Households that watch television in a traditionally furnished living room want one piece of furniture for the set, loudspeakers, player and ornaments. We need a freestanding TV wall unit: a base, glazed cabinets above it, two small drawers, and a coffee table that is kept in the base when it isn't wanted. The style is classical, with Greek-key ornament and a dark red-brown wood look. Drawer fronts must not carry visible pulls.

It stands against a wall in a heated room at 30 to 65% humidity. Two people carry it in and set it up. It is a mid-priced product. Cost matters, but not ahead of a solid feel.

The maker is a regional furniture firm with sawing, CNC routing, moulding, veneering, turning, pressing and spray finishing. It buys fittings, glass, metalwork and plastics from trade suppliers.

| Need | Target or limit |
|---|---|
| Volume | 300 a year |
| Outside size | 1,700 wide, 750 deep, 2,050 high at most |
| Television | 900 wide, 600 high, 50 kg; sag under it at most 3 mm |
| Two loudspeakers | each 250 wide, 450 high, 350 deep, 10 kg |
| Player | 430 wide, 300 deep, 100 high, kept in the table |
| Ornaments | up to 180 high; 5 kg a shelf |
| Glazed doors | open at least 95° |
| Drawers | open at least 150 mm; 5 kg each |
| Table | top at least 600 × 370, 400 to 500 high; 20 kg on top, 10 kg inside; own mass at most 20 kg |
| Heaviest section carried in | 80 kg |
| Stability | empty and unfixed, stays up when tilted 10°; installed, resists 300 N forward at 1.6 m |
| Wall | skirting 25 thick; mains plugs 36 across must pass |
| Safety | EN 14749 |

Sizes are in mm.

---

**What the loads and the doorway ask**

The television puts 500 N on the middle of a wide open base. With shelves, drawers, table and loudspeakers filled, the contents come to about 1,300 N. The other hard case is a child hanging on the upper part. The 80 kg limit on one lift shapes the construction as much as the loads do.

**Base and hutch come apart**

A one-piece carcass would weigh about 117 kg without the table, so I split it at the television's level. The hutch is about 48 kg. The base has roughly 0.088 m³ of MDF at 750 kg/m³, or 66 kg, and comes to about 69 kg with its pine rails.

The hutch has two towers 250 wide, joined by a bridge and a back. On a 1,440 carcass they leave 940 for the 900 television. The towers are 270 deep, which takes a 250 drawer slide and leaves 8 to the back panel.

The base has a 1,300 bay. A 680 table in the middle leaves 310 on each side for a loudspeaker. The apron's lower edge is 520 above the floor panel.

**Boards that can take a carved key**

Solid timber suits the style, but a 670-deep top would move about 10 mm between 30 and 65% humidity (6% moisture change at 0.25% per percent). Chipboard crumbles in a fine groove. MDF stays put and cuts cleanly on face and edge, so all show pieces are MDF under a red-brown sealer, graining glaze and satin lacquer. Top and floor are 22 thick, carcass sides and decks 18, the table, tower shelves and drawer walls 15, and backs and drawer bottoms 6.

The keys are V-grooves 10 wide and 5 deep, cut with a 90° cutter. Applied strips would mean many small mitres to glue and sand.

**Carrying a television over 1,300 mm**

A bare 22 mm top would sag 500 × 1,300³ / (48 × 2,800 × 594,500) = 14 mm. A plain board would have to be about 37 thick and would add 11 kg. Three pine rails on edge, 18 × 70, weigh 2.6 kg together. Without the top, and sharing the load equally, they sag 500 × 1,300³ / (48 × 9,000 × 1,543,500) = 1.65 mm. MDF rails of that size would sag over 5 mm in the same case, which is why these are pine. They are glued into grooves in the top, which then works with them as a flange. Even if the middle rail took the whole television, with a 260 strip of the top as its flange, it would sag about 1.4 mm (1,830,000 mm⁴ in terms of pine).

The rails lead into piers 70 wide. Solid piers would add about 17 kg to the pair and put the base at 86 kg. Each pier is therefore two boards with recessed strips between them, which also gives the channelled pilaster front.

**Living with a skirting and plugs**

The top runs 50 past the carcass at the rear and meets the wall, so the plinth clears the skirting. Leads leave through a 45 hole in the hutch's back and drop through a notch 120 × 38 in the overhang. A second 45 hole behind the table opens above its shelf. The rear face of the base's back stands 129 in from the carcass's rear edge and leaves room for a socket and power strip.

**A table without a track**

Guides would hold the table straight, but they would leave hardware on the floor panel and the table's feet. I let it stand loose on nylon tape 2 thick. It slides out level for about 140 and is then lifted by its sides.

It is an outer and an inner arch of 15 mm board with recessed strips between them, housed and glued, so it needs no diagonal bracing. The shelf lies 210 up and leaves 140 above it for the player. Two cross rails in the plinth run under the table's legs.

**Doors with narrow stiles**

The door is routed from one 18 mm board, with a rebate from behind for a 4 mm tempered pane. Four battens a door hold the pane and can be unscrewed if it breaks. The stiles are 48 wide. A 35 mm hinge cup set the same distance from the door's edge would leave under 3 mm to the rebate. A 26 mm cup leaves almost 12. Its bore is 11.5 deep and leaves 6.5 of board. Slide-on hinges let the doors go on after the hutch is bolted down.

**Drawers without pulls**

A press of 1.8 frees a magnetic push latch, which drives the drawer out 38. The front then stands 42 from the tower, enough for fingers behind its edges. Ball slides open 175. The latched drawer rests 3 open on them, so the press doesn't reach their rear stops, and 172 of travel remains. The bare box is 193 wide in 194 of room. Its sides get thin coats, because thick coats would use up that play.

**Holding the hutch down**

Eight M6 × 30 bolts go down from the empty drawer bays into M6 × 15 inserts in the top. No head shows, and the hutch comes off again. A dry dowel under each tower lines up the holes. At 300 N and 1.6 m, each of the four rear bolts takes about 300 × 866 / (4 × 185) = 350 N if the towers share the pull, and up to 700 N if one tower takes it all.

Unfixed and with the table out, the unit tips at about 1,150 N × 0.34 m / 1.6 m = 245 N. That misses the 300 N, so each tower has a steel bracket for the wall. If the brackets took the whole moment, each would bear about 130 N, or one of them 265 N if the pull is at its tower.

**Making 300 a year**

No mould pays at this number. Plain decks, rails and strips are sawn. Boards with housings are routed, with housings 5 deep and 3 mm corner radii that lie beyond the mating board's end. The table's shelf is the exception: its edges are rounded to fill the corners. Plinth and apron mouldings keep one section along their length and are mitred at the front corners. Hinges, slides, latches, glass, knobs, brackets and fasteners are bought.

**Order of assembly**

1. Glue up the plinth, press in the glides, and add the floor panel, piers, strips, back and rear rails.
2. Glue on the top, then the front rail and apron.
3. Screw slides and hinge plates to the tower sides while they lie flat. Close each tower round its decks, and add its back, cap, door rail and latch.
4. Join the towers with the bridge boards and centre back, then add the fascia and back rail.
5. Fit the inserts. On site, stand the hutch on its dowels and bolt it down. Add the brackets.
6. Fit shelves, doors and drawers, and slide in the table.
7. Push the top to the wall and fix both brackets.

**Check against the brief**

- Outside size: met; 1,500 wide, 670 deep, 1,834 high over the brackets.
- Television: met for size; opening 940 × 875. Calculated sag from the set is 1.65 mm on the rails alone. The hutch's inner walls (260 N each, about 170 in from the piers) add about 0.7. With creep the rails alone would come to about 3.5, so the 3 mm limit relies on the glued top and is to be tested.
- Loudspeakers: met; 310 wide, 520 high and 437 deep.
- Player: met; 544 wide, 380 deep, 140 high.
- Ornaments: met for height, 209 in the smallest space. Each shelf rests on four pins rated 15 kg each.
- Doors: met; 105°.
- Drawers: met; 172 of travel, on slides rated 12 kg.
- Table: met for size and mass; 680 × 420, 442 high, about 17 kg. Its loads are to be tested.
- Heaviest section: met; base about 69 kg.
- Tilt: met by calculation. The centre of mass is about 715 high and 246 ahead of the rear glides, so it tips at 19° backward, its weaker way, or at about 16° with the table out.
- Forward pull: missed unfixed, at 245 N. With both brackets on a sound wall it is to be tested, as are the inserts, whose hold I estimate at 1,500 N.
- Skirting and plugs: met; 50 clear, and 38 at the tightest place for a 36 plug.
- Safety: missed, because a child can pull the table down. EN 14749 is to be tested once that is cured.
- Volume: suits the chosen processes. Price: not costed; materials, bought parts and labour have to be added up before release.

Two weak spots remain. The table has no stop and overbalances at 258 of travel if nobody carries it. A child's tug could bring its 17 kg down on small feet, so before release it must get a self-closing catch under the apron that holds its top fully in and that a small child can't open. A fixed stop at the feet wouldn't do: pulled at its top, the table would tip over it at about 167 × 210 / 442 = 80 N. Still to be worked out are how the catch reaches the table's top, 78 below the apron, and a release that an adult can work and a small child can't, which needs a trial. The model still lacks this catch. The stability under a pull depends on the installer fixing both brackets.

design.py (build123d, millimetres) builds the pieces and their assembly, and ends with product, the parts list, where each made piece names the folder of its shop programs. Its other words: bodies: what moves as one, the first standing still; joins: how the copies of a body hold; joints: a tree, each at 0 in the pose drawn; holds_by: the pair that keeps a setting, or hand, or load; loose: taken away before the rest moves; stops: copies that meet at the end of a range; followers: pushed along until they touch; order: each copy with the way it comes from, and how far; show: about six seconds of the product at work; comes_out: pulls right out; carries: the load of its use; yearly: how many are made in a year; spec: the ratings, loads, sizes and flows of such a product. Part 1 of 2:

FILE: design.py
"""TV wall unit: an open base, a hutch with two glazed towers and a key frieze, and a nesting table."""
from build123d import *


# Boards and joints
SLAB, BOARD, THIN, PANEL = 22, 18, 15, 6
HOUSED, FIT, CUTTER_R = 5, 0.3, 3  # a housing's depth, play and corners
END_PLAY = 0.5  # at each end of a board that goes between fixed walls
TONGUE = HOUSED - END_PLAY
EASE = 2  # round on the edges that hands meet
BACK_Y = -9  # middle of the hutch's back panels
BACK_FACE = BACK_Y - PANEL / 2
DOWEL_D, DOWEL_L, DOWEL_FACE, DOWEL_EDGE = 8, 30, 12, 20  # and its holes' depths
PILOT, PILOT_DEEP, PILOT_SHORT = 2.5, 14.5, 11  # for 3.5 x 16 and 3.5 x 12 screws
CLEARANCE = 4.5  # for M4
PROUD = 1.4  # of a countersunk head over a plain hole in a fitting

# Base
WIDTH, DEPTH, OVERHANG = 1500, 620, 30
CASE_W, CASE_D = WIDTH - 2 * OVERHANG, DEPTH - OVERHANG
GLIDE_D, GLIDE_H, GLIDE_HOLE, GLIDE_IN, GLIDE_X = 18, 5, 6, 12, (-670, 0, 670)
MOULDING, MOULDING_WALL = 25, 15
PLINTH_H, FOOT_H, FOOT_BEVEL = 90, 23, 8
APRON_H, BEAD_H, BEAD_R = 75, 18, 5
PIER_W, PIER_H, PIER_D = 70, 595, CASE_D - BOARD
RIB, CHANNEL = 14, 20  # a pilaster: two ribs, and the depth of the channel between them
BAY = CASE_W - 2 * PIER_W
FLOOR_Z = GLIDE_H + PLINTH_H + SLAB
UNDER_Z = FLOOR_Z + PIER_H
TOP_Z = UNDER_Z + SLAB
CROSS_X = [s * x for s in (-1, 1) for x in ((CASE_W - BOARD) / 2, 305)]  # under piers and table
PIER_X = [s * x for s in (-1, 1) for x in ((CASE_W - BOARD) / 2, (BAY + BOARD) / 2)]
CROSS_DOWELS, PIER_DOWELS = (-144, 144), (-208, 208)  # from the board's middle
PLINTH_PINS = [(x, y - CASE_D / 2) for x in CROSS_X for y in CROSS_DOWELS]
PIER_PINS = [(x, y - PIER_D / 2) for x in PIER_X for y in PIER_DOWELS]
RAIL_H, RAIL_Y, FRONT_RAIL_Y = 70, (-300, -45), BOARD / 2 - CASE_D  # ribs under the top
CABLE_D, CABLE_Z = 45, 85
WALL_GAP = 50  # the top's rear overhang meets the wall and keeps room for leads and the skirting
NOTCH_W, NOTCH_D, NOTCH_R = 120, 38, 10  # leads and their plugs drop through the overhang
BASE_BACK_Y = -132  # leaves room for a wall socket and a power strip behind it
BASE_CABLE_Z = 300  # hole behind the table

# Hutch; heights are from the base's top
HUTCH_H, TOWER_W, TOWER_D = 1060, 250, 270
TOWER_X, INSIDE, OPENING = (CASE_W - TOWER_W) / 2, TOWER_W - 2 * BOARD, CASE_W - 2 * TOWER_W
FRIEZE_H, FASCIA_Y = 185, -205  # caps and fascia; the fascia's rear face
FRIEZE_Z = HUTCH_H - FRIEZE_H
DOOR_RAIL_Z, DOOR_RAIL_H, FRONT_BEVEL, FRONT_GAP = 161, 22, 4, 2
DECK_Z = (0, DOOR_RAIL_Z + DOOR_RAIL_H - BOARD, 862, HUTCH_H - BOARD)  # undersides
DECK_D, BRIDGE_D = TOWER_D + BACK_FACE, BACK_FACE - FASCIA_Y + HOUSED
DECK_Y = DECK_D / 2 - TOWER_D
CAP_DOWELS = (45, 141)  # above the cap's lower edge
BACK_RAIL_H = 50  # stiffens the centre back's lower edge
FIXINGS = [(x, y) for x in (-30, 30) for y in (-235, -85)]  # bolts from a drawer's bay down into the top
BOLT_D, BOLT_L, BOLT_HOLE, INSERT_D, INSERT_L, INSERT_HOLE = 6, 30, 7, 12, 15, 9  # M6 connector bolts and inserts
GUIDE_Y, GUIDE_HOLE = -160, 9  # a dry dowel under each tower lines the bolts up
BRACKET_L, BRACKET_H, BRACKET_W, BRACKET_T = 125, 40, 30, 3  # anti-tip bracket on each tower, which the installer screws to the wall
BRACKET_SCREWS, BRACKET_PILOT = (-65, -40), 2.8  # for 4 x 16 screws
SHELF_Z, SHELF_D, SHELF_PLAY = (400, 624), 245, 2
PIN_D, PIN_DEEP, PIN_Y, PIN_PITCH = 5, 9.5, (37 - TOWER_D, -41), 32  # System 32 holes
SHELF_Y, SEAT_L, SEAT_DEEP = sum(PIN_Y) / 2, 8, 3  # seats under a shelf keep it on its pins

# Greek keys: middle lines of 90 degree V-grooves, as (x, row)
GROOVE, KEY_FOOT, KEY_STEP = 10, 25, 35
KEY_OUT, KEY_IN, KEY_END = 102, 70, 45
CAP_KEY = [(TOWER_W / 2 + GROOVE, 0), (-KEY_OUT, 0), (-KEY_OUT, 4), (KEY_OUT, 4), (KEY_OUT, 1),
           (-KEY_IN, 1), (-KEY_IN, 3), (KEY_IN, 3), (KEY_IN, 2), (-KEY_END, 2)]
DRAWER_KEYS = [[(-x, low), (-x, high), (x, high), (x, low), (-x, low)] for x, low, high in ((KEY_OUT, 0, 3), (KEY_IN, 1, 2))]
DRAWER_KEY_FOOT = 18
FASCIA_KEY = [(0, -1), (0, 4), (135, 4), (135, 0), (32, 0), (32, 3), (106, 3), (106, 1), (62, 1), (62, 2), (74, 2)]
KEYS, KEY_PITCH, FIRST_KEY = 6, 163, -487  # the left tower cuts off the first key's stem

# Doors
DOOR_W, DOOR_H, DOOR_Z, DOOR_GAP = TOWER_W - FRONT_GAP, 680, 526, 3
BUMPER_D = 10
DOOR_Y = -TOWER_D - DOOR_GAP
WINDOW_W, WINDOW_H, WINDOW_R, WINDOW_EASE = 152, 574, 8, 3
LOOP_W, LOOP_H, BAR, STEM = 84, 380, 24, 22
LAP, GLASS, GLASS_PLAY, BEDDING = 6, 4, 1.5, 0.5  # the pane's rebate, with room for silicone
BATTEN_W, BATTEN_T, BATTEN_L, BATTEN_OUT = 18, 6, 440, 12  # and their screws, from the window's edge
LONG_SCREWS, SHORT_SCREWS, BATTEN_SCREW, BATTEN_HOLE, BATTEN_PILOT = (-180, 0, 180), (-50, 50), 2, 2.5, 1.5
BATTEN_FIXINGS = ([(s * (WINDOW_W / 2 + BATTEN_OUT), z) for s in (-1, 1) for z in LONG_SCREWS]
                  + [(x, s * (WINDOW_H / 2 + BATTEN_OUT)) for s in (-1, 1) for x in SHORT_SCREWS])
KNOB, KNOB_EYE, KNOB_T, KNOB_NECK, KNOB_X = 38, 19, 7, 18, 99

# Concealed hinge with a 26 mm cup, full overlay
HINGE_Z = (-250, 250)  # from the door's middle
CUP_D, CUP_DEEP, CUP_FLANGE, CUP_SCREWS, CUP_SCREW_IN = 26, 10.5, 1.2, (-19, 19), 5
PLATE_BACK, PLATE_T, PLATE_SCREWS = 39.5, 2, (-16, 16)
SADDLE_L, SADDLE_W, SADDLE_H = 30, 10, 6  # the arm slides on to it from the front
LOCK_BACK, ARM_TOP = PLATE_BACK + 8, 12  # seat of the screw that then clamps the arm
PIVOT_IN, PIVOT_OUT = 7.6, 10.2

# Drawers on ball slides 27 x 250
SLIDE_L, SLIDE_H, SLIDE_T, SLIDE_STEEL, SLIDE_TRAVEL, SLIDE_Z = 250, 27, 10, 1, 175, 80
RUNNER_H, BALL_D = 19.8, 3.5
BALL_ROWS = [(s * (SLIDE_H + RUNNER_H - 2 * SLIDE_STEEL) / 4, 5.8) for s in (-1, 1)]
SLIDE_HOLES, RUNNER_HOLES = (37, 133, 229), (35, 125, 215)
SLIDE_PLAY = 1  # on bare boards; the slides take a finished box from 0 to 1 narrower than the room between them
SLIDE_AJAR = 3  # a latched drawer leaves its slides so far open, and a press on the latch doesn't bottom them
DRAWER_TRAVEL = SLIDE_TRAVEL - SLIDE_AJAR
BOX_W, BOX_H, BOX_Z, BOTTOM_Z, BOX_BACK = INSIDE - 2 * SLIDE_T - SLIDE_PLAY - 2 * THIN, 120, 26, 13, 234
FRONT_H = DOOR_RAIL_Z - 2 * FRONT_GAP

# Magnetic push latch 10 x 76: a press on the plain front springs the drawer out far enough to grip
LATCH_D, LATCH_L, LATCH_ROD, LATCH_OUT, LATCH_PRESS, LATCH_TRAVEL = 10, 76, 6.5, 2.5, 1.8, 38
STRIKE_D, STRIKE_T = 15, 1.5
LATCH_GAP = LATCH_OUT + STRIKE_T  # behind the shut front
DRAWER_Y, BOX_L = -TOWER_D - LATCH_GAP, SLIDE_L + LATCH_GAP

# Nesting table
TABLE_W, TABLE_H, LEG_W, HEAD_H, TABLE_CHANNEL = 680, 440, 68, 75, 15
TABLE_D = 420
TAPE_W, TAPE_T = 12, 2  # nylon under each foot: the table slides out level for a third of its depth
TABLE_SHELF_Z, TABLE_SHELF_D = 210, TABLE_D - 40
KNEE_W, KNEE_H = TABLE_W - 2 * LEG_W, TABLE_H - HEAD_H
STRIP_Y = TABLE_D / 2 - TABLE_CHANNEL - THIN / 2
UPRIGHT_W = LEG_W - 2 * THIN + TONGUE
TABLE_AT = (0, TABLE_D / 2 - PIER_D, FLOOR_Z + TAPE_T)

MIN, MID, MAX = Align.MIN, Align.CENTER, Align.MAX
UP, DOWN, LEFT, RIGHT, FRONT, REAR = (0, 0, 1), (0, 0, -1), (-1, 0, 0), (1, 0, 0), (0, -1, 0), (0, 1, 0)


def facing(way, points):
    """Places on a face that looks this way."""
    return [Plane(point, z_dir=way).location for point in points]


def drill(way, points, diameter, depth):
    with Locations(*facing(way, points)):
        Hole(diameter / 2, depth)


def housing(points, length, thickness, rotation=0):
    """Sketches the groove for a board's edge; its round corners lie beyond the board's ends."""
    with Locations(*points):
        RectangleRounded(length + 2 * CUTTER_R, thickness + FIT, CUTTER_R, rotation)


def key_line(key, shift=0, foot=KEY_FOOT):
    return [Vector(x + shift, -BOARD, foot + row * KEY_STEP) for x, row in key]


def carve(line):
    """Cuts a V-groove with mitred corners along a line on a front face."""
    for a, b in zip(line, line[1:]):
        length, half = (b - a).length + GROOVE, GROOVE / 2
        with Locations(Plane((a + b) / 2, x_dir=b - a, z_dir=(b - a).cross(Vector(REAR))).location):
            Wedge(length, half, GROOVE, half, half, length - half, half, align=(MID, MIN, MID), mode=Mode.SUBTRACT)


def plain(width, depth, height):
    with BuildPart() as board:
        Box(width, depth, height, align=(MID, MID, MIN))
    return board.part


# ---- Base

def make_plinth_rail():
    with BuildPart() as rail:
        Box(CASE_W, BOARD, PLINTH_H, align=(MID, MAX, MIN))
        with BuildSketch(Plane.XZ.offset(BOARD)):
            housing([(x, PLINTH_H / 2) for x in CROSS_X], PLINTH_H, BOARD, 90)
        extrude(amount=-HOUSED, mode=Mode.SUBTRACT)
        drill(DOWN, [(x, -BOARD / 2, 0) for x in GLIDE_X], GLIDE_HOLE, GLIDE_IN + 2)
    return rail.part


def make_cross_rail():
    with BuildPart() as rail:
        Box(BOARD, CASE_D - 2 * (BOARD - HOUSED), PLINTH_H, align=(MID, MID, MIN))
        drill(UP, [(0, y, PLINTH_H) for y in CROSS_DOWELS], DOWEL_D, DOWEL_EDGE)
    return rail.part


def moulding(length, height, lip, shape_edge, edge_size, mitres):
    """A board along x with a lip at its foot; length is that of its back, on y = 0."""
    with BuildPart() as board:
        with BuildSketch(Plane.YZ) as section:
            Rectangle(MOULDING_WALL, height, align=(MAX, MIN))
            Rectangle(MOULDING, lip, align=(MAX, MIN))
            shape_edge(section.vertices().group_by(Axis.X)[0].sort_by(Axis.Y)[-1], edge_size)
        extrude(amount=length, both=True)
        with BuildSketch():
            left, right = (length / 2 + MOULDING * mitre for mitre in mitres)
            Polygon((-left, -MOULDING), (right, -MOULDING), (length / 2, 0), (-length / 2, 0), align=None)
        extrude(amount=height, mode=Mode.INTERSECT)
    return board.part


def make_plinth_front():
    return moulding(CASE_W, PLINTH_H, FOOT_H, chamfer, FOOT_BEVEL, (True, True))


def make_left_plinth_return():
    return moulding(CASE_D, PLINTH_H, FOOT_H, chamfer, FOOT_BEVEL, (False, True))


def make_right_plinth_return():
    return mirror(make_left_plinth_return(), Plane.YZ)


def make_apron_front():
    return moulding(CASE_W, APRON_H, BEAD_H, fillet, BEAD_R, (True, True))


def make_left_apron_return():
    return moulding(CASE_D, APRON_H, BEAD_H, fillet, BEAD_R, (False, True))


def make_right_apron_return():
    return mirror(make_left_apron_return(), Plane.YZ)


def make_floor_panel():
    with BuildPart() as floor:
        Box(WIDTH, DEPTH, SLAB, align=(MID, MAX, MIN))
        fillet(floor.edges().group_by(Axis.Z)[-1], EASE)
        with BuildSketch(Plane.XY.offset(SLAB)):
            housing([(0, BASE_BACK_Y)], BAY + 2 * HOUSED, PANEL)
        extrude(amount=-HOUSED, mode=Mode.SUBTRACT)
        drill(UP, [(x, y, SLAB) for x, y in PIER_PINS], DOWEL_D, DOWEL_FACE)
        drill(DOWN, PLINTH_PINS, DOWEL_D, DOWEL_FACE)
    return floor.part


def make_outer_pier_board():
    """One wall of a hollow pier; the hollow lies at +x."""
    with BuildPart() as board:
        with BuildSketch():
            RectangleRounded(RIB, PIER_D, EASE, align=(MIN, MID))
            Rectangle(BOARD, PIER_D - 2 * (CHANNEL + THIN), align=(MIN, MID))  # shoulders for the pilaster strips
        extrude(amount=PIER_H)
        for way, z in ((DOWN, 0), (UP, PIER_H)):
            drill(way, [(BOARD / 2, y, z) for y in PIER_DOWELS], DOWEL_D, DOWEL_EDGE)
    return board.part


def make_right_pier_board():
    with BuildPart() as board:
        add(make_outer_pier_board())
        with BuildSketch(Plane.YZ):
            housing([(PIER_D / 2 + BASE_BACK_Y, PIER_H / 2)], PIER_H, PANEL, 90)
            housing([(PIER_D / 2 + y, PIER_H + HOUSED - RAIL_H / 2) for y in RAIL_Y], RAIL_H, BOARD, 90)
        extrude(amount=HOUSED, mode=Mode.SUBTRACT)
    return board.part


def make_left_pier_board():
    return mirror(make_right_pier_board(), Plane.YZ)


def make_pilaster_strip():
    return plain(PIER_W - 2 * RIB - END_PLAY, THIN, PIER_H - END_PLAY)


def back_panel(span, height, hole_z):
    with BuildPart() as back:
        Box(span + 2 * TONGUE, PANEL, height, align=(MID, MID, MIN))
        drill(FRONT, [(0, -PANEL / 2, hole_z)], CABLE_D, PANEL)
    return back.part


def make_base_back():
    return back_panel(BAY, HOUSED + PIER_H + TONGUE, BASE_CABLE_Z)


def make_top_rail():
    return plain(BAY + 2 * TONGUE, BOARD, RAIL_H)


def make_front_rail():
    return plain(CASE_W, BOARD, RAIL_H)


def make_top():
    with BuildPart() as top:
        with BuildSketch():
            with Locations((0, WALL_GAP)):
                Rectangle(WIDTH, DEPTH + WALL_GAP, align=(MID, MAX))
                RectangleRounded(NOTCH_W, 2 * NOTCH_D, NOTCH_R, mode=Mode.SUBTRACT)
        extrude(amount=SLAB)
        fillet(top.edges().group_by(Axis.Z)[-1], EASE)
        with BuildSketch():
            housing([(0, BASE_BACK_Y)], BAY + 2 * HOUSED, PANEL)
            housing([(0, y) for y in RAIL_Y], BAY + 2 * HOUSED, BOARD)
            housing([(0, FRONT_RAIL_Y)], CASE_W, BOARD)
        extrude(amount=HOUSED, mode=Mode.SUBTRACT)
        drill(DOWN, PIER_PINS, DOWEL_D, DOWEL_FACE)
        drill(UP, [(s * TOWER_X, GUIDE_Y, SLAB) for s in (-1, 1)], DOWEL_D, DOWEL_FACE)
        drill(UP, [(s * TOWER_X + x, y, SLAB) for s in (-1, 1) for x, y in FIXINGS], INSERT_HOLE, INSERT_L + 2)
    return top.part


# ---- Hutch

def tower_side():
    """The left wall of a tower, with its inner face on x = 0."""
    with BuildPart() as side:
        Box(BOARD, TOWER_D, HUTCH_H, align=(MAX, MAX, MIN))
        with BuildSketch(Plane.YZ):
            housing([(DECK_Y, z + BOARD / 2) for z in DECK_Z], DECK_D, BOARD)
            Rectangle(-BACK_FACE, HUTCH_H, align=(MAX, MIN))  # open rebate: the back is laid in from behind
        extrude(amount=-HOUSED, mode=Mode.SUBTRACT)
        drill(RIGHT, [(0, y, z + k * PIN_PITCH) for y in PIN_Y for z in SHELF_Z for k in (-1, 0, 1)], PIN_D, PIN_DEEP)
        drill(RIGHT, [(0, y - TOWER_D, SLIDE_Z) for y in SLIDE_HOLES], PILOT, PILOT_DEEP)
        drill(FRONT, [(-BOARD / 2, -TOWER_D, FRIEZE_Z + z) for z in CAP_DOWELS], DOWEL_D, DOWEL_EDGE)
    return side.part


def make_left_outer_side():
    with BuildPart() as side:
        add(tower_side())
        drill(RIGHT, [(0, DOOR_Y + PLATE_BACK, DOOR_Z + z + dz) for z in HINGE_Z for dz in PLATE_SCREWS], PILOT, PILOT_DEEP)
    return side.part


def make_right_outer_side():
    return mirror(make_left_outer_side(), Plane.YZ)


def make_right_inner_side():
    with BuildPart() as side:
        add(tower_side())
        with BuildSketch(Plane.YZ.offset(-BOARD)):  # for the bridge's two boards and the centre back
            housing([(BACK_FACE - BRIDGE_D / 2, FRIEZE_Z + BOARD / 2)], BRIDGE_D, BOARD)
            housing([(BACK_FACE - BRIDGE_D / 2, HUTCH_H)], BRIDGE_D, 2 * BOARD)
            housing([(BACK_Y, HUTCH_H / 2)], HUTCH_H, PANEL, 90)
        extrude(amount=HOUSED, mode=Mode.SUBTRACT)
    return side.part


def make_left_inner_side():
    return mirror(make_right_inner_side(), Plane.YZ)


def make_deck():
    return plain(INSIDE + 2 * HOUSED, DECK_D, BOARD)


def make_bottom_deck():
    with BuildPart() as deck:
        add(make_deck())
        drill(UP, [(x, y - DECK_Y, BOARD) for x, y in FIXINGS], BOLT_HOLE, BOARD)
        drill(UP, [(0, GUIDE_Y - DECK_Y, BOARD)], GUIDE_HOLE, BOARD)
        drill(FRONT, [(0, -DECK_D / 2, BOARD / 2)], LATCH_D, LATCH_L + 1)
    return deck.part


def make_top_deck():
    with BuildPart() as deck:
        add(make_deck())
        drill(UP, [(0, y - DECK_Y, BOARD) for y in BRACKET_SCREWS], BRACKET_PILOT, PILOT_DEEP)
    return deck.part


def make_tower_back():
    return plain(INSIDE + 2 * TONGUE, PANEL, HUTCH_H)


def make_tower_shelf():
    width = INSIDE - 2 * SHELF_PLAY
    with BuildPart() as shelf:
        Box(width, SHELF_D, THIN, align=(MID, MID, MIN))
        with BuildSketch():
            housing([(s * width / 2, y - SHELF_Y) for s in (-1, 1) for y in PIN_Y], 2 * SEAT_L, 2 * CUTTER_R)
        extrude(amount=SEAT_DEEP, mode=Mode.SUBTRACT)
    return shelf.part


def make_centre_back():
    return back_panel(OPENING, HUTCH_H, CABLE_Z)


def make_back_rail():
    return plain(OPENING - 2 * END_PLAY, BOARD, BACK_RAIL_H)


def make_bridge_board():
    return plain(OPENING + 2 * HOUSED, BRIDGE_D, BOARD)


def make_fascia():
    with BuildPart() as fascia:
        Box(OPENING - 2 * END_PLAY, BOARD, FRIEZE_H, align=(MID, MAX, MIN))
        with BuildSketch(Plane.XZ):
            housing([(0, BOARD / 2), (0, FRIEZE_H - BOARD / 2)], OPENING, BOARD)
        extrude(amount=HOUSED, mode=Mode.SUBTRACT)
        for k in range(KEYS):
            carve(key_line(FASCIA_KEY, FIRST_KEY + k * KEY_PITCH))
    return fascia.part


def make_left_cap():
    with BuildPart() as cap:
        Box(TOWER_W, BOARD, FRIEZE_H, align=(MID, MAX, MIN))
        fillet(cap.edges().group_by(Axis.Y)[0], EASE)
        carve(key_line(CAP_KEY))
        drill(REAR, [(s * (TOWER_W - BOARD) / 2, 0, z) for s in (-1, 1) for z in CAP_DOWELS], DOWEL_D, DOWEL_FACE)
    return cap.part


def make_right_cap():
    return mirror(make_left_cap(), Plane.YZ)


def make_door_rail():
    with BuildPart() as rail:
        Box(TOWER_W, BOARD + LATCH_GAP, DOOR_RAIL_H, align=(MID, MAX, MIN))  # flush with the drawer's front
        chamfer(rail.edges().group_by(Axis.Y)[0].sort_by(Axis.Z)[0], FRONT_BEVEL)
        fillet(rail.edges().group_by(Axis.Y)[0].sort_by(Axis.Z)[-1], EASE)
    return rail.part

def make_door():
    """Hinged at -x; turned end for end, it is the right door."""
    with BuildPart() as door:
        with BuildSketch(Plane.XZ, mode=Mode.PRIVATE) as lights:
            Rectangle(WINDOW_W, WINDOW_H)
            Rectangle(STEM, WINDOW_H, mode=Mode.SUBTRACT)
            Rectangle(LOOP_W, LOOP_H, mode=Mode.SUBTRACT)
            Rectangle(LOOP_W - 2 * BAR, LOOP_H - 2 * BAR)
            fillet([v for v in lights.vertices() if abs(abs(v.X) - LOOP_W / 2) > 1], WINDOW_R)  # the loop's corners stay square
        with BuildSketch(Plane.XZ):
            Rectangle(DOOR_W, DOOR_H)
            add(lights.sketch_local, mode=Mode.SUBTRACT)
        extrude(amount=BOARD)
        fillet([e for wire in door.faces().sort_by(Axis.Y)[0].inner_wires() for e in wire.edges()], WINDOW_EASE)
        fillet(door.faces().sort_by(Axis.Y)[0].outer_wire().edges(), EASE)
        with BuildSketch(Plane.XZ):  # rebate for the pane
            RectangleRounded(WINDOW_W + 2 * LAP, WINDOW_H + 2 * LAP, CUTTER_R)
        extrude(amount=GLASS + BEDDING, mode=Mode.SUBTRACT)
        drill(REAR, [(-INSIDE / 2, 0, z) for z in HINGE_Z], CUP_D + FIT, CUP_DEEP + 1)
        drill(REAR, [(CUP_SCREW_IN - INSIDE / 2, 0, z + dz) for z in HINGE_Z for dz in CUP_SCREWS], PILOT, PILOT_SHORT)
        drill(REAR, [(x, 0, z) for x, z in BATTEN_FIXINGS], BATTEN_PILOT, PILOT_SHORT)
        drill(REAR, [(KNOB_X, 0, 0)], CLEARANCE, BOARD)
    return door.part


def batten(length, screws):
    """Holds the pane; it lies along x, with the window's edge on z = 0."""
    with BuildPart() as strip:
        Box(length, BATTEN_T, BATTEN_W, align=(MID, MIN, MIN))
        with Locations(*facing(REAR, [(x, BATTEN_T, BATTEN_OUT) for x in screws])):
            CounterSinkHole(BATTEN_HOLE / 2, BATTEN_SCREW, counter_sink_angle=90)
    return strip.part


def make_long_batten():
    return batten(BATTEN_L, LONG_SCREWS)


def make_short_batten():
    return batten(WINDOW_W, SHORT_SCREWS)


def make_drawer_front():
    with BuildPart() as front:
        Box(TOWER_W, BOARD, FRONT_H, align=(MID, MAX, MIN))
        fillet(front.edges().group_by(Axis.Y)[0].sort_by(Axis.Z)[:3], EASE)
        with BuildSketch(Plane.YZ):  # bevel along the top edge
            with Locations((-BOARD, FRONT_H)):
                RegularPolygon(FRONT_BEVEL, 4)
        extrude(amount=TOWER_W / 2, both=True, mode=Mode.SUBTRACT)
        for key in DRAWER_KEYS:
            carve(key_line(key, foot=DRAWER_KEY_FOOT))
        with BuildSketch(Plane.XZ):
            housing([(s * (BOX_W + THIN) / 2, BOX_Z - FRONT_GAP + BOX_H / 2) for s in (-1, 1)], BOX_H, THIN, 90)
            housing([(0, BOX_Z - FRONT_GAP + BOTTOM_Z)], BOX_W + 2 * HOUSED, PANEL)
        extrude(amount=HOUSED, mode=Mode.SUBTRACT)
    return front.part


def make_left_drawer_side():
    with BuildPart() as side:
        with Locations((0, -HOUSED, 0)):
            Box(THIN, BOX_L + HOUSED, BOX_H, align=(MAX, MIN, MIN))
        with BuildSketch(Plane.YZ):
            housing([(BOX_L / 2, BOTTOM_Z)], BOX_L + 2 * HOUSED, PANEL)
            housing([(BOX_BACK, (BOX_H + BOTTOM_Z + PANEL / 2) / 2)], BOX_H - BOTTOM_Z - PANEL / 2, THIN, 90)
        extrude(amount=-HOUSED, mode=Mode.SUBTRACT)
        drill(LEFT, [(-THIN, LATCH_GAP - SLIDE_AJAR + y, SLIDE_Z - BOX_Z) for y in RUNNER_HOLES], PILOT, PILOT_SHORT)
    return side.part


def make_right_drawer_side():
    return mirror(make_left_drawer_side(), Plane.YZ)


def make_drawer_back():
    return plain(BOX_W + 2 * TONGUE, THIN, BOX_H - BOTTOM_Z - PANEL / 2)


def make_drawer_bottom():
    return plain(BOX_W + 2 * TONGUE, BOX_L + HOUSED, PANEL)


# ---- Nesting table: an outer and an inner arch, with recessed strips between them

def make_table_top():
    with BuildPart() as top:
        Box(TABLE_W, TABLE_D, THIN, align=(MID, MID, MIN))
        fillet(top.edges().group_by(Axis.Z)[-1], EASE)
        with BuildSketch():
            housing([(s * (TABLE_W - THIN) / 2, 0) for s in (-1, 1)], TABLE_D, THIN, 90)
            housing([(0, -STRIP_Y), (0, STRIP_Y)], TABLE_W, THIN)
        extrude(amount=HOUSED, mode=Mode.SUBTRACT)
    return top.part


def make_table_outer_leg():
    height = TABLE_H - THIN + HOUSED
    with BuildPart() as leg:
        Box(THIN, TABLE_D, height, align=(MAX, MID, MIN))
        fillet(leg.edges().filter_by(Axis.Z), EASE)
        with BuildSketch(Plane.YZ):
            housing([(-STRIP_Y, height / 2), (STRIP_Y, height / 2)], height, THIN, 90)
        extrude(amount=-HOUSED, mode=Mode.SUBTRACT)
    return leg.part


def make_table_inner_leg():
    with BuildPart() as leg:
        Box(THIN, TABLE_D, KNEE_H + HOUSED, align=(MAX, MID, MIN))
        fillet(leg.edges().filter_by(Axis.Z), EASE)
        with BuildSketch(Plane.YZ):
            housing([(0, TABLE_SHELF_Z + THIN / 2)], TABLE_SHELF_D + FIT - 2 * CUTTER_R, THIN)
        extrude(amount=-HOUSED, mode=Mode.SUBTRACT)
    return leg.part


def make_table_soffit():
    with BuildPart() as soffit:
        Box(KNEE_W + 2 * THIN, TABLE_D, THIN, align=(MID, MID, MIN))
        fillet(soffit.edges().filter_by(Axis.X), EASE)
        with BuildSketch():
            housing([(s * (KNEE_W + THIN) / 2, 0) for s in (-1, 1)], TABLE_D, THIN, 90)
        extrude(amount=HOUSED, mode=Mode.SUBTRACT)
    return soffit.part


def make_table_shelf():
    with BuildPart() as shelf:
        Box(KNEE_W + 2 * TONGUE, TABLE_SHELF_D, THIN, align=(MID, MID, MIN))
        fillet(shelf.edges().filter_by(Axis.X), CUTTER_R)  # fills the round ends of its housings
    return shelf.part


def make_table_head_strip():
    return plain(TABLE_W - 2 * (THIN - TONGUE), THIN, HEAD_H - 2 * THIN + HOUSED)


def make_table_leg_strip():
    return plain(UPRIGHT_W, THIN, KNEE_H + THIN)


# ---- Bought parts

def make_pane():
    return plain(WINDOW_W + 2 * (LAP - GLASS_PLAY), GLASS, WINDOW_H + 2 * (LAP - GLASS_PLAY))


def make_knob():
    with BuildPart() as knob:
        with Locations((0, 0, KNOB_NECK)):
            Box(KNOB, KNOB, KNOB_T, align=(MID, MID, MIN))
        fillet(knob.edges(), 1)
        Cylinder(9, KNOB_NECK, align=(MID, MID, MIN))
        with BuildSketch(Plane.XY.offset(KNOB_NECK + KNOB_T)):  # dark centre
            Rectangle(KNOB_EYE, KNOB_EYE)
        extrude(amount=-12, taper=36, mode=Mode.SUBTRACT)
        drill(DOWN, [(0, 0)], 4, 10)  # M4
    return knob.part


def make_pan_screw(length):  # M4, without its cross recess
    with BuildPart() as screw:
        Cylinder(4, 3.1, align=(MID, MID, MIN))
        fillet(screw.edges().sort_by(Axis.Z)[-1], 1.6)
        Cylinder(2, length, align=(MID, MID, MAX))
    return screw.part


def make_wood_screw(d, length):  # without its cross recess
    with BuildPart() as screw:
        with BuildSketch(Plane.XZ):
            Polygon((0, 0), (0, -length), (0.1, -length), (d / 2, 1.2 * d - length), (d / 2, -d / 2), (d, 0), align=None)
        revolve()
    return screw.part


def make_dowel():
    with BuildPart() as dowel:
        Cylinder((DOWEL_D - 0.05) / 2, DOWEL_L)
        chamfer(dowel.edges().filter_by(GeomType.CIRCLE), 1)
    return dowel.part


def make_shelf_pin():
    with BuildPart() as pin:
        with Locations((0, 0, 0.5)):
            Cylinder(PIN_D / 2, 16)
        Cylinder(3.5, 1.5, align=(MID, MID, MIN))
    return pin.part


def make_glide():
    with BuildPart() as glide:
        Cylinder(GLIDE_D / 2, GLIDE_H, align=(MID, MID, MIN))
        Cylinder((GLIDE_HOLE + 0.1) / 2, GLIDE_H + GLIDE_IN, align=(MID, MID, MIN))  # barbed stem
    return glide.part


def make_bumper():
    with BuildPart() as bumper:
        Cone(0.42 * BUMPER_D, BUMPER_D / 2, DOOR_GAP, align=(MID, MID, MAX))
    return bumper.part


def make_glide_tape():
    return plain(TAPE_W, TABLE_D - 2 * EASE, TAPE_T)


def make_hutch_screw():
    with BuildPart() as bolt:
        Cylinder(7.25, 2, align=(MID, MID, MIN))
        chamfer(bolt.edges().sort_by(Axis.Z)[-1], 0.9)
        Cylinder(BOLT_D / 2, BOLT_L, align=(MID, MID, MAX))
        with BuildSketch(Plane.XY.offset(2)):
            RegularPolygon(2, 6, major_radius=False)
        extrude(amount=-2.6, mode=Mode.SUBTRACT)
    return bolt.part


def make_insert():
    with BuildPart() as insert:
        Cylinder(INSERT_D / 2, INSERT_L, align=(MID, MID, MAX))  # over its wood thread
        Hole(BOLT_D / 2)
        with BuildSketch():
            RegularPolygon(3.1, 6, major_radius=False)
        extrude(amount=-4, mode=Mode.SUBTRACT)
    return insert.part


def make_wall_bracket():
    """Its upright lies against the wall, on y = WALL_GAP."""
    with BuildPart() as bracket:
        with BuildSketch(Plane.YZ) as section:
            with Locations((WALL_GAP, 0)):
                Rectangle(BRACKET_L, BRACKET_T, align=(MAX, MIN))
                Rectangle(BRACKET_T, BRACKET_H, align=(MAX, MIN))
            for corner, radius in (((WALL_GAP, 0), 2 * BRACKET_T), ((WALL_GAP - BRACKET_T, BRACKET_T), BRACKET_T)):
                fillet(section.vertices().sort_by_distance(corner)[0], radius)
        extrude(amount=BRACKET_W / 2, both=True)
        with Locations(*[(0, y, BRACKET_T) for y in BRACKET_SCREWS]):
            CounterSinkHole(CLEARANCE / 2, 4, counter_sink_angle=90)
        drill(REAR, [(0, WALL_GAP, BRACKET_H / 2)], 6.5, BRACKET_T)  # for a screw and plug that suit the wall
    return bracket.part


def make_latch_barrel():
    """Its rim seats on z = 0; the plunger comes out along +z."""
    with BuildPart() as barrel:
        Cylinder(LATCH_D / 2 - 0.15, LATCH_L, align=(MID, MID, MAX))
        Cylinder(6.25, 0.6, align=(MID, MID, MIN))
        with PolarLocations(LATCH_D / 2 - 0.28, 4):  # ribs 0.25 proud of the hole grip it; drawn squeezed
            with Locations((0, 0, -2)):
                Box(0.6, 0.8, 0.6 * LATCH_L, align=(MID, MID, MAX))
        Hole(LATCH_ROD / 2 + 0.1, LATCH_L - 2)
    return barrel.part


def make_latch_plunger():
    with BuildPart() as plunger:
        with Locations((0, 0, LATCH_OUT)):
            Cylinder(LATCH_ROD / 2, LATCH_TRAVEL + 14, align=(MID, MID, MAX))
        chamfer(plunger.edges().sort_by(Axis.Z)[-1], 0.4)
    return plunger.part


def make_latch_strike():
    with BuildPart() as strike:
        with Locations((0, 0, LATCH_OUT)):
            Cylinder(STRIKE_D / 2, STRIKE_T, align=(MID, MID, MIN))
        with Locations(*facing(DOWN, [(0, 0, LATCH_OUT)])):
            CounterSinkHole(1.6, 3, counter_sink_angle=90)
    return strike.part


def make_hinge_plate():
    """It lies on z = 0, the door's back on x = 0."""
    with BuildPart() as plate:
        with BuildSketch():
            with Locations((PLATE_BACK, 0)):
                SlotOverall(46, 14, rotation=90)
                Rectangle(38, 16)
        extrude(amount=PLATE_T)
        with Locations(*[(PLATE_BACK, y, PLATE_T) for y in PLATE_SCREWS]):
            CounterSinkHole(2.1, 3.5, counter_sink_angle=90)
        with Locations((PLATE_BACK, 0, PLATE_T)):
            Box(SADDLE_L, SADDLE_W, SADDLE_H, align=(MID, MID, MIN))
        drill(UP, [(LOCK_BACK, 0, PLATE_T + SADDLE_H)], 4, PLATE_T + SADDLE_H)  # M4
    return plate.part


def make_hinge_arm():
    with BuildPart() as arm:
        with Locations((PLATE_BACK - 3, 0, PLATE_T)):
            Box(46, 13, ARM_TOP - PLATE_T, align=(MID, MID, MIN))
        fillet(arm.edges().filter_by(Axis.X).group_by(Axis.Z)[-1], 1.5)
        with Locations((PLATE_BACK - SADDLE_L / 2, 0, PLATE_T)):  # channel, open to the rear
            Box(2 * SADDLE_L, SADDLE_W, SADDLE_H, align=(MIN, MID, MIN), mode=Mode.SUBTRACT)
        with Locations((LOCK_BACK - CLEARANCE, 0, 0)):  # fork round the locking screw
            Box(SADDLE_L, CLEARANCE, ARM_TOP, align=(MIN, MID, MIN), mode=Mode.SUBTRACT)
        with Locations((PLATE_BACK - 17, 0, ARM_TOP)):  # adjusting screw
            Cylinder(3.2, 1.6)
        with BuildSketch(Plane.XZ):
            Polygon((-9.7, 0.8), (3, 0.8), (14.5, 5), (14.5, ARM_TOP), (5, 5.8), (-9.7, 5.8), align=None)
            with Locations((-PIVOT_IN - 1.35, 6 - PIVOT_OUT)):
                Rectangle(1.5, 12)
            with Locations((-PIVOT_IN, -PIVOT_OUT)):
                Circle(1.5)
                Circle(1.03, mode=Mode.SUBTRACT)
        extrude(amount=3.8, both=True)
    return arm.part


def make_hinge_cup():
    with BuildPart() as cup:
        with BuildSketch(Plane.YZ):
            Circle(CUP_D / 2 + CUP_FLANGE)
            with Locations((0, CUP_SCREW_IN)):
                SlotOverall(50, 13)
        extrude(amount=CUP_FLANGE)
        with BuildSketch(Plane.YZ):
            Circle(CUP_D / 2)
        extrude(amount=-CUP_DEEP)
        drill(RIGHT, [(CUP_FLANGE, 0, 0)], CUP_D - 1.2, CUP_DEEP + 0.7)
        drill(RIGHT, [(CUP_FLANGE, y, CUP_SCREW_IN) for y in CUP_SCREWS], 4.2, CUP_FLANGE)
        with Locations((-PIVOT_IN, 0, -PIVOT_OUT)):
            Cylinder(1, 12.4, rotation=(90, 0, 0))
    return cup.part


def make_slide_rail():
    """Its back lies on z = 0, its front end on x = 0; the drawer opens to +x."""
    with BuildPart() as rail:
        with BuildSketch(Plane.YZ):
            Rectangle(SLIDE_H, SLIDE_T - 0.8, align=(MID, MIN))
            with Locations((0, SLIDE_STEEL)):
                Rectangle(SLIDE_H - 2 * SLIDE_STEEL, SLIDE_T, align=(MID, MIN), mode=Mode.SUBTRACT)
        extrude(amount=-SLIDE_L)
        with BuildSketch(Plane.YZ):
            with Locations(*BALL_ROWS):
                Circle(BALL_D / 2)
        extrude(amount=SLIDE_TRAVEL - SLIDE_L)
        with Locations((-SLIDE_L, 0, 0)):  # rear stop
            Box(SLIDE_STEEL, SLIDE_H / 3, SLIDE_T - 2, align=(MIN, MID, MIN))
        drill(DOWN, [(-x, 0) for x in SLIDE_HOLES], 4.3, SLIDE_STEEL)
    return rail.part


def make_slide_runner():
    with BuildPart() as runner:
        with BuildSketch(Plane.YZ):
            with Locations((0, SLIDE_T)):
                Rectangle(RUNNER_H, 6.8, align=(MID, MAX))
            with Locations((0, SLIDE_T - SLIDE_STEEL)):
                Rectangle(RUNNER_H - 2 * SLIDE_STEEL, SLIDE_T, align=(MID, MAX), mode=Mode.SUBTRACT)
            with Locations(*BALL_ROWS):
                Circle(BALL_D / 2 + 0.05, mode=Mode.SUBTRACT)
        extrude(amount=3 - SLIDE_L)
        drill(UP, [(-x, 0, SLIDE_T) for x in RUNNER_HOLES], 4.3, SLIDE_STEEL)
    return runner.part


if __name__ == "__main__":
    plinth_rail, cross_rail, pier_board, pilaster = make_plinth_rail(), make_cross_rail(), make_outer_pier_board(), make_pilaster_strip()
    door, door_rail, drawer_front, bottom_deck = make_door(), make_door_rail(), make_drawer_front(), make_bottom_deck()
    arm, cup, slide, runner = make_hinge_arm(), make_hinge_cup(), make_slide_rail(), make_slide_runner()
    dowel = Pos(0, 0, (DOWEL_EDGE - DOWEL_FACE) / 2) * make_dowel()  # its longer end goes into the board's edge
    batten_screw, pin = make_wood_screw(BATTEN_SCREW, 16), make_shelf_pin()
    short_screw, screw, thick_screw = make_wood_screw(3.5, 12), make_wood_screw(3.5, 16), make_wood_screw(4, 16)
    bolt, insert, plate, shelf = make_hutch_screw(), make_insert(), make_hinge_plate(), make_tower_shelf()

    both, turned = (-1, 1), (Rot(0, 0, 0), Rot(0, 0, 180))
    plinth, piers = Pos(0, -CASE_D / 2, GLIDE_H), Pos(0, -PIER_D / 2, FLOOR_Z)
    apron, hutch, table = Pos(0, -CASE_D / 2, UNDER_Z - APRON_H), Pos(0, 0, TOP_Z), Pos(TABLE_AT)
    towers = [hutch * Pos(s * TOWER_X, 0, 0) for s in both]
    walls = [tower * Pos(s * INSIDE / 2, 0, 0) for tower in towers for s in both]
    inward = list(zip(walls, (RIGHT, LEFT) * 2))
    doors = [tower * Pos(0, DOOR_Y, DOOR_Z) * Rot(0, turn, 0) for tower, turn in zip(towers, (0, 180))]
    hinges = [at * Plane((-INSIDE / 2, 0, z), x_dir=REAR, z_dir=RIGHT).location for at in doors for z in HINGE_Z]
    slides = [at * Plane((0, -TOWER_D, SLIDE_Z), x_dir=FRONT, z_dir=way).location for at, way in inward]
    runners = [at * Pos(SLIDE_AJAR, 0, 0) for at in slides]
    boxes = [tower * Pos(0, DRAWER_Y, BOX_Z) for tower in towers]
    forward, backward, down = Rot(90, 0, 0), Rot(-90, 0, 0), Rot(180, 0, 0)
    latches = [tower * Pos(0, -TOWER_D, BOARD / 2) * forward for tower in towers]

    assembly = Compound(children=[
        *[plinth * turn * Pos(0, CASE_D / 2, 0) * plinth_rail for turn in turned],  # Plinth rail
        *[plinth * Pos(x, 0, 0) * cross_rail for x in CROSS_X],  # Cross rail
        plinth * Pos(0, -CASE_D / 2, 0) * make_plinth_front(),  # Plinth front-1
        plinth * Pos(-CASE_W / 2, 0, 0) * Rot(0, 0, -90) * make_left_plinth_return(),  # Left plinth return-1
        plinth * Pos(CASE_W / 2, 0, 0) * Rot(0, 0, 90) * make_right_plinth_return(),  # Right plinth return-1
        *[Pos(x, y, 0) * make_glide() for y in (-BOARD / 2, FRONT_RAIL_Y) for x in GLIDE_X],  # Glide
        *[Pos(x, y, FLOOR_Z - SLAB) * down * dowel for x, y in PLINTH_PINS],  # Dowel
        Pos(0, 0, FLOOR_Z - SLAB) * make_floor_panel(),  # Floor panel-1
        *[Pos(x, y, FLOOR_Z) * dowel for x, y in PIER_PINS],  # Dowel
        *[piers * turn * Pos(-CASE_W / 2, 0, 0) * pier_board for turn in turned],  # Outer pier board
        piers * Pos(-BAY / 2, 0, 0) * make_left_pier_board(),  # Left pier board-1
        piers * Pos(BAY / 2, 0, 0) * make_right_pier_board(),  # Right pier board-1
        *[piers * Pos(s * (BAY + PIER_W) / 2, t * (PIER_D / 2 - CHANNEL - THIN / 2), 0) * pilaster for s in both for t in both],  # Pilaster strip
        Pos(0, BASE_BACK_Y, FLOOR_Z - HOUSED) * make_base_back(),  # Base back-1
        *[Pos(0, y, UNDER_Z + HOUSED - RAIL_H) * make_top_rail() for y in RAIL_Y],  # Top rail
        Pos(0, FRONT_RAIL_Y, UNDER_Z + HOUSED - RAIL_H) * make_front_rail(),  # Front rail-1
        *[Pos(x, y, UNDER_Z) * down * dowel for x, y in PIER_PINS],  # Dowel
        Pos(0, 0, UNDER_Z) * make_top(),  # Top-1
        apron * Pos(0, -CASE_D / 2, 0) * make_apron_front(),  # Apron front-1
        apron * Pos(-CASE_W / 2, 0, 0) * Rot(0, 0, -90) * make_left_apron_return(),  # Left apron return-1
        apron * Pos(CASE_W / 2, 0, 0) * Rot(0, 0, 90) * make_right_apron_return(),  # Right apron return-1

        walls[0] * make_left_outer_side(),  # Left outer side-1
        walls[1] * make_left_inner_side(),  # Left inner side-1
        walls[2] * make_right_inner_side(),  # Right inner side-1
        walls[3] * make_right_outer_side(),  # Right outer side-1
        *[at * Pos(0, DECK_Y, 0) * bottom_deck for at in towers],  # Bottom deck

        *[at * Pos(0, DECK_Y, z) * make_deck() for at in towers for z in DECK_Z[1:-1]],  # Deck
        *[at * Pos(0, DECK_Y, DECK_Z[-1]) * make_top_deck() for at in towers],  # Top deck
        *[at * Pos(0, BACK_Y, 0) * make_tower_back() for at in towers],  # Tower back
        *[at * Pos(0, -TOWER_D, DOOR_RAIL_Z) * door_rail for at in towers],  # Door rail
        *[at * Pos(s * (TOWER_W - BOARD) / 2, -TOWER_D, FRIEZE_Z + z) * backward * dowel for at in towers for s in both for z in CAP_DOWELS],  # Dowel
        towers[0] * Pos(0, -TOWER_D, FRIEZE_Z) * make_left_cap(),  # Left cap-1
        towers[1] * Pos(0, -TOWER_D, FRIEZE_Z) * make_right_cap(),  # Right cap-1
        *[hutch * Pos(0, BACK_FACE - BRIDGE_D / 2, z) * make_bridge_board() for z in (FRIEZE_Z, HUTCH_H - BOARD)],  # Bridge board
        hutch * Pos(0, FASCIA_Y, FRIEZE_Z) * make_fascia(),  # Fascia-1
        hutch * Pos(0, BACK_Y, 0) * make_centre_back(),  # Centre back-1
        hutch * Pos(0, BACK_Y + (PANEL + BOARD) / 2, 0) * make_back_rail(),  # Back rail-1
        *[at * Pos(0, GUIDE_Y, 0) * dowel for at in towers],  # Dowel
        *[at * Pos(x, y, 0) * insert for at in towers for x, y in FIXINGS],  # Insert
        *[at * Pos(x, y, BOARD) * bolt for at in towers for x, y in FIXINGS],  # Hutch screw
        *[at * Pos(0, 0, HUTCH_H) * make_wall_bracket() for at in towers],  # Wall bracket
        *[at * Pos(0, y, HUTCH_H + BRACKET_T) * thick_screw for at in towers for y in BRACKET_SCREWS],  # Bracket screw
        *[at * hole * pin for at, way in inward for hole in facing(way, [(0, y, z) for z in SHELF_Z for y in PIN_Y])],  # Shelf pin
        *[at * Pos(0, SHELF_Y, z + PIN_D / 2 - SEAT_DEEP) * shelf for at in towers for z in SHELF_Z],  # Tower shelf

        *[at * door for at in doors],  # Door
        *[at * Pos(0, -BEDDING - GLASS / 2, GLASS_PLAY - LAP - WINDOW_H / 2) * make_pane() for at in doors],  # Pane
        *[at * Rot(0, turn, 0) * Pos(0, 0, WINDOW_W / 2) * make_long_batten() for at in doors for turn in (-90, 90)],  # Long batten
        *[at * Rot(0, turn, 0) * Pos(0, 0, WINDOW_H / 2) * make_short_batten() for at in doors for turn in (0, 180)],  # Short batten
        *[at * Pos(x, BATTEN_T, z) * backward * batten_screw for at in doors for x, z in BATTEN_FIXINGS],  # Batten screw
        *[at * Pos(KNOB_X, -BOARD, 0) * forward * make_knob() for at in doors],  # Knob
        *[at * Pos(KNOB_X, 0, 0) * backward * make_pan_screw(25) for at in doors],  # Knob screw
        *[at * plate for at in hinges],  # Hinge plate
        *[at * arm for at in hinges],  # Hinge arm
        *[at * cup for at in hinges],  # Hinge cup
        *[at * Pos(PLATE_BACK, y, PLATE_T) * screw for at in hinges for y in PLATE_SCREWS],  # Plate screw
        *[at * Pos(LOCK_BACK, 0, ARM_TOP) * make_pan_screw(8) for at in hinges],  # Lock screw
        *[at * Pos(CUP_FLANGE + PROUD, y, CUP_SCREW_IN) * Rot(0, 90, 0) * short_screw for at in hinges for y in CUP_SCREWS],  # Cup screw
        *[at * Pos((TOWER_W - BOARD) / 2, 0, z) * forward * make_bumper() for at in doors for z in HINGE_Z],  # Bumper

        *[at * Pos(0, DRAWER_Y, FRONT_GAP) * drawer_front for at in towers],  # Drawer front
        *[at * Pos(-BOX_W / 2, 0, 0) * make_left_drawer_side() for at in boxes],  # Left drawer side
        *[at * Pos(BOX_W / 2, 0, 0) * make_right_drawer_side() for at in boxes],  # Right drawer side
        *[at * Pos(0, BOX_BACK, BOTTOM_Z + PANEL / 2) * make_drawer_back() for at in boxes],  # Drawer back
        *[at * Pos(0, (BOX_L - HOUSED) / 2, BOTTOM_Z - PANEL / 2) * make_drawer_bottom() for at in boxes],  # Drawer bottom
        *[at * slide for at in slides],  # Slide rail
        *[at * runner for at in runners],  # Slide runner
        *[at * Pos(-x, 0, SLIDE_STEEL + PROUD) * screw for at in slides for x in SLIDE_HOLES],  # Rail screw
        *[at * Pos(-x, 0, SLIDE_T - SLIDE_STEEL - PROUD) * down * short_screw for at in runners for x in RUNNER_HOLES],  # Runner screw
        *[at * make_latch_barrel() for at in latches],  # Latch barrel
        *[at * make_latch_plunger() for at in latches],  # Latch plunger
        *[at * Pos(0, -TOWER_D, FRONT_GAP + END_PLAY + STRIKE_D / 2) * forward * make_latch_strike() for at in towers],  # Latch strike

        table * Pos(0, 0, TABLE_H - THIN) * make_table_top(),  # Table top-1
        *[table * turn * Pos(THIN - TABLE_W / 2, 0, 0) * make_table_outer_leg() for turn in turned],  # Table outer leg
        *[table * turn * Pos(-KNEE_W / 2, 0, 0) * make_table_inner_leg() for turn in turned],  # Table inner leg
        table * Pos(0, 0, KNEE_H) * make_table_soffit(),  # Table soffit-1
        table * Pos(0, 0, TABLE_SHELF_Z) * make_table_shelf(),  # Table shelf-1
        *[table * Pos(0, t * STRIP_Y, KNEE_H + THIN) * make_table_head_strip() for t in both],  # Table head strip
        *[table * Pos(s * (KNEE_W / 2 + THIN + UPRIGHT_W / 2), t * STRIP_Y, 0) * make_table_leg_strip() for s in both for t in both],  # Table leg strip
        *[table * Pos(s * x / 2, 0, -TAPE_T) * make_glide_tape() for x in (TABLE_W - THIN, KNEE_W + THIN) for s in both],  # Glide tape
    ])


def named(*pieces, number=1):
    return [f"{piece}-{number}" for piece in pieces]


def lot(piece, count, number=1):
    """The first, second, ... lot of so many copies."""
    return [f"{piece}-{(number - 1) * count + k + 1}" for k in range(count)]


def join(these, those, how="glue"):
    return [[a, b, how] for a in these for b in those]


def put(copies, way, travel=40):
    return {"put": copies, "from": way, "travel": travel}


def group(name, first, *steps):
    return {"group": name, "steps": [{"put": first}, *steps]}


PIER_BOARDS = ["Outer pier board-1", "Left pier board-1", "Outer pier board-2", "Right pier board-1"]
WALLS = named("Left outer side", "Left inner side", "Right inner side", "Right outer side")
CAPS = named("Left cap", "Right cap")


def tower_decks(n):
    return lot("Bottom deck", 1, n) + lot("Deck", 2, n) + lot("Top deck", 1, n)


def tower_joins(n):
    sides, decks, cap = WALLS[2 * n - 2:2 * n], tower_decks(n), CAPS[n - 1:n]
    pins, dowels = lot("Shelf pin", 8, n), lot("Dowel", 4, 6 + n)
    return [
        *join(sides, decks + lot("Tower back", 1, n) + lot("Door rail", 1, n) + cap),
        *join(lot("Tower back", 1, n), decks), *join(lot("Door rail", 1, n), decks[1:2]),
        *join(cap, dowels + decks[2:]), *join(sides[:1], dowels[:2]), *join(sides[1:], dowels[2:]),
        # the pins are a slip fit, and the shelf between their collars keeps them in
        *join([f"Tower shelf-{2 * n - 1}"], pins[0:2] + pins[4:6], "rests"),
        *join([f"Tower shelf-{2 * n}"], pins[2:4] + pins[6:8], "rests"),
        *join(lot("Door", 1, n), lot("Pane", 1, n) + lot("Bumper", 2, n)),  # silicone fills the rebate round and behind the pane
        *join(named("Left drawer side", "Right drawer side", "Drawer bottom", number=n), named("Drawer front", "Drawer back", number=n)),
        *join(named("Left drawer side", "Right drawer side", number=n), lot("Drawer bottom", 1, n)),
        *join(lot("Latch barrel", 1, n), decks[:1], "press"), *join(lot("Latch strike", 1, n), lot("Drawer front", 1, n)),
    ]


def tower_steps(n):
    left, right, inward = 2 * n - 1, 2 * n, (60, -60)[n - 1]
    plates = [put(lot(piece, count, n), (RIGHT, LEFT)[n - 1]) for piece, count in (("Hinge plate", 2), ("Plate screw", 4), ("Lock screw", 2))]
    return [
        group(f"door {n}", lot("Door", 1, n), put(lot("Pane", 1, n), REAR), put(lot("Long batten", 2, n), REAR),
              put(lot("Short batten", 2, n), REAR), put(lot("Batten screw", len(BATTEN_FIXINGS), n) + lot("Bumper", 2, n), REAR),
              put(lot("Knob", 1, n), FRONT), put(lot("Knob screw", 1, n), REAR),
              *[put(named("Hinge cup", "Hinge arm", number=k), REAR) for k in (left, right)],
              {"put": lot("Cup screw", 4, n), "path": [[0, 20, 0], [-inward, 0, 0]]}),  # driven straight, with the arms folded aside
        group(f"drawer {n}", lot("Drawer front", 1, n), put(named("Left drawer side", "Right drawer side", number=n), REAR),
              put(lot("Drawer bottom", 1, n), REAR, 280), put(lot("Drawer back", 1, n), UP, 140), put(lot("Latch strike", 1, n), REAR, 280),
              put(lot("Slide runner", 1, left), LEFT), put(lot("Runner screw", 3, left), LEFT),
              put(lot("Slide runner", 1, right), RIGHT), put(lot("Runner screw", 3, right), RIGHT)),
        group(f"wall {n}", [WALLS[right - 1]], put(lot("Slide rail", 1, right), LEFT), put(lot("Rail screw", 3, right), LEFT), *plates * (n == 2)),
        group(f"tower {n}", [WALLS[left - 1]], put(lot("Slide rail", 1, left), RIGHT), put(lot("Rail screw", 3, left), RIGHT), *plates * (n == 1),
              put(tower_decks(n), RIGHT), put([f"@wall {n}"], RIGHT), put(lot("Tower back", 1, n), REAR),
              put(lot("Dowel", 4, 6 + n), FRONT), put([CAPS[n - 1], f"Door rail-{n}"], FRONT),
              put(named("Latch barrel", "Latch plunger", number=n), FRONT, 100)),
    ]


def fitting_steps(n):
    """What goes into a tower once the hutch is bolted down."""
    return [
        *[{"put": lot("Shelf pin", 4, wall), "path": [[x, 0, 0], [0, -DEPTH, 0]]} for wall, x in ((2 * n - 1, 30), (2 * n, -30))],
        {"put": lot("Tower shelf", 2, n), "path": [[0, 0, 10], [0, -DEPTH, 0]]},
        put([f"@door {n}"], FRONT, DEPTH),  # its arms slide under the locking screws, which are tightened with the door open
        put([f"@drawer {n}"], FRONT, DEPTH),
    ]


LACQUER = "#42221b paint"  # red-brown sealer, sanded, then a graining glaze and satin lacquer; the grain's pattern is left off
MDF_PIECES = [
    "Plinth rail", "Cross rail", "Plinth front", "Left plinth return", "Right plinth return", "Floor panel",
    "Outer pier board", "Left pier board", "Right pier board", "Pilaster strip", "Base back", "Top",
    "Apron front", "Left apron return", "Right apron return",
    "Left outer side", "Left inner side", "Right inner side", "Right outer side", "Bottom deck", "Deck", "Top deck", "Tower back",
    "Tower shelf", "Door rail", "Left cap", "Right cap", "Bridge board", "Fascia", "Centre back", "Door",
    "Drawer front", "Left drawer side", "Right drawer side", "Drawer back", "Drawer bottom",
    "Table top", "Table outer leg", "Table inner leg", "Table soffit", "Table shelf", "Table head strip", "Table leg strip"]
PINE_PIECES = ["Top rail", "Front rail", "Back rail", "Long batten", "Short batten"]
HINGE = {"bought": "slide-on cup hinge 26 mm, full overlay, self-closing, 105 deg", "material": "mild steel", "finish": "nickel-plated steel"}
SLIDE = {"bought": "partial-extension ball slide 27 x 250, opens 175, 12 kg", "material": "zinc steel", "finish": "zinc steel"}
LATCH = {"bought": "magnetic push latch 10 x 76, drill-in, 38 mm travel, with strike", "material": "pom", "finish": "grey plastic"}

product = {
    "name": "TV wall unit with nesting table",
    "yearly": 300,
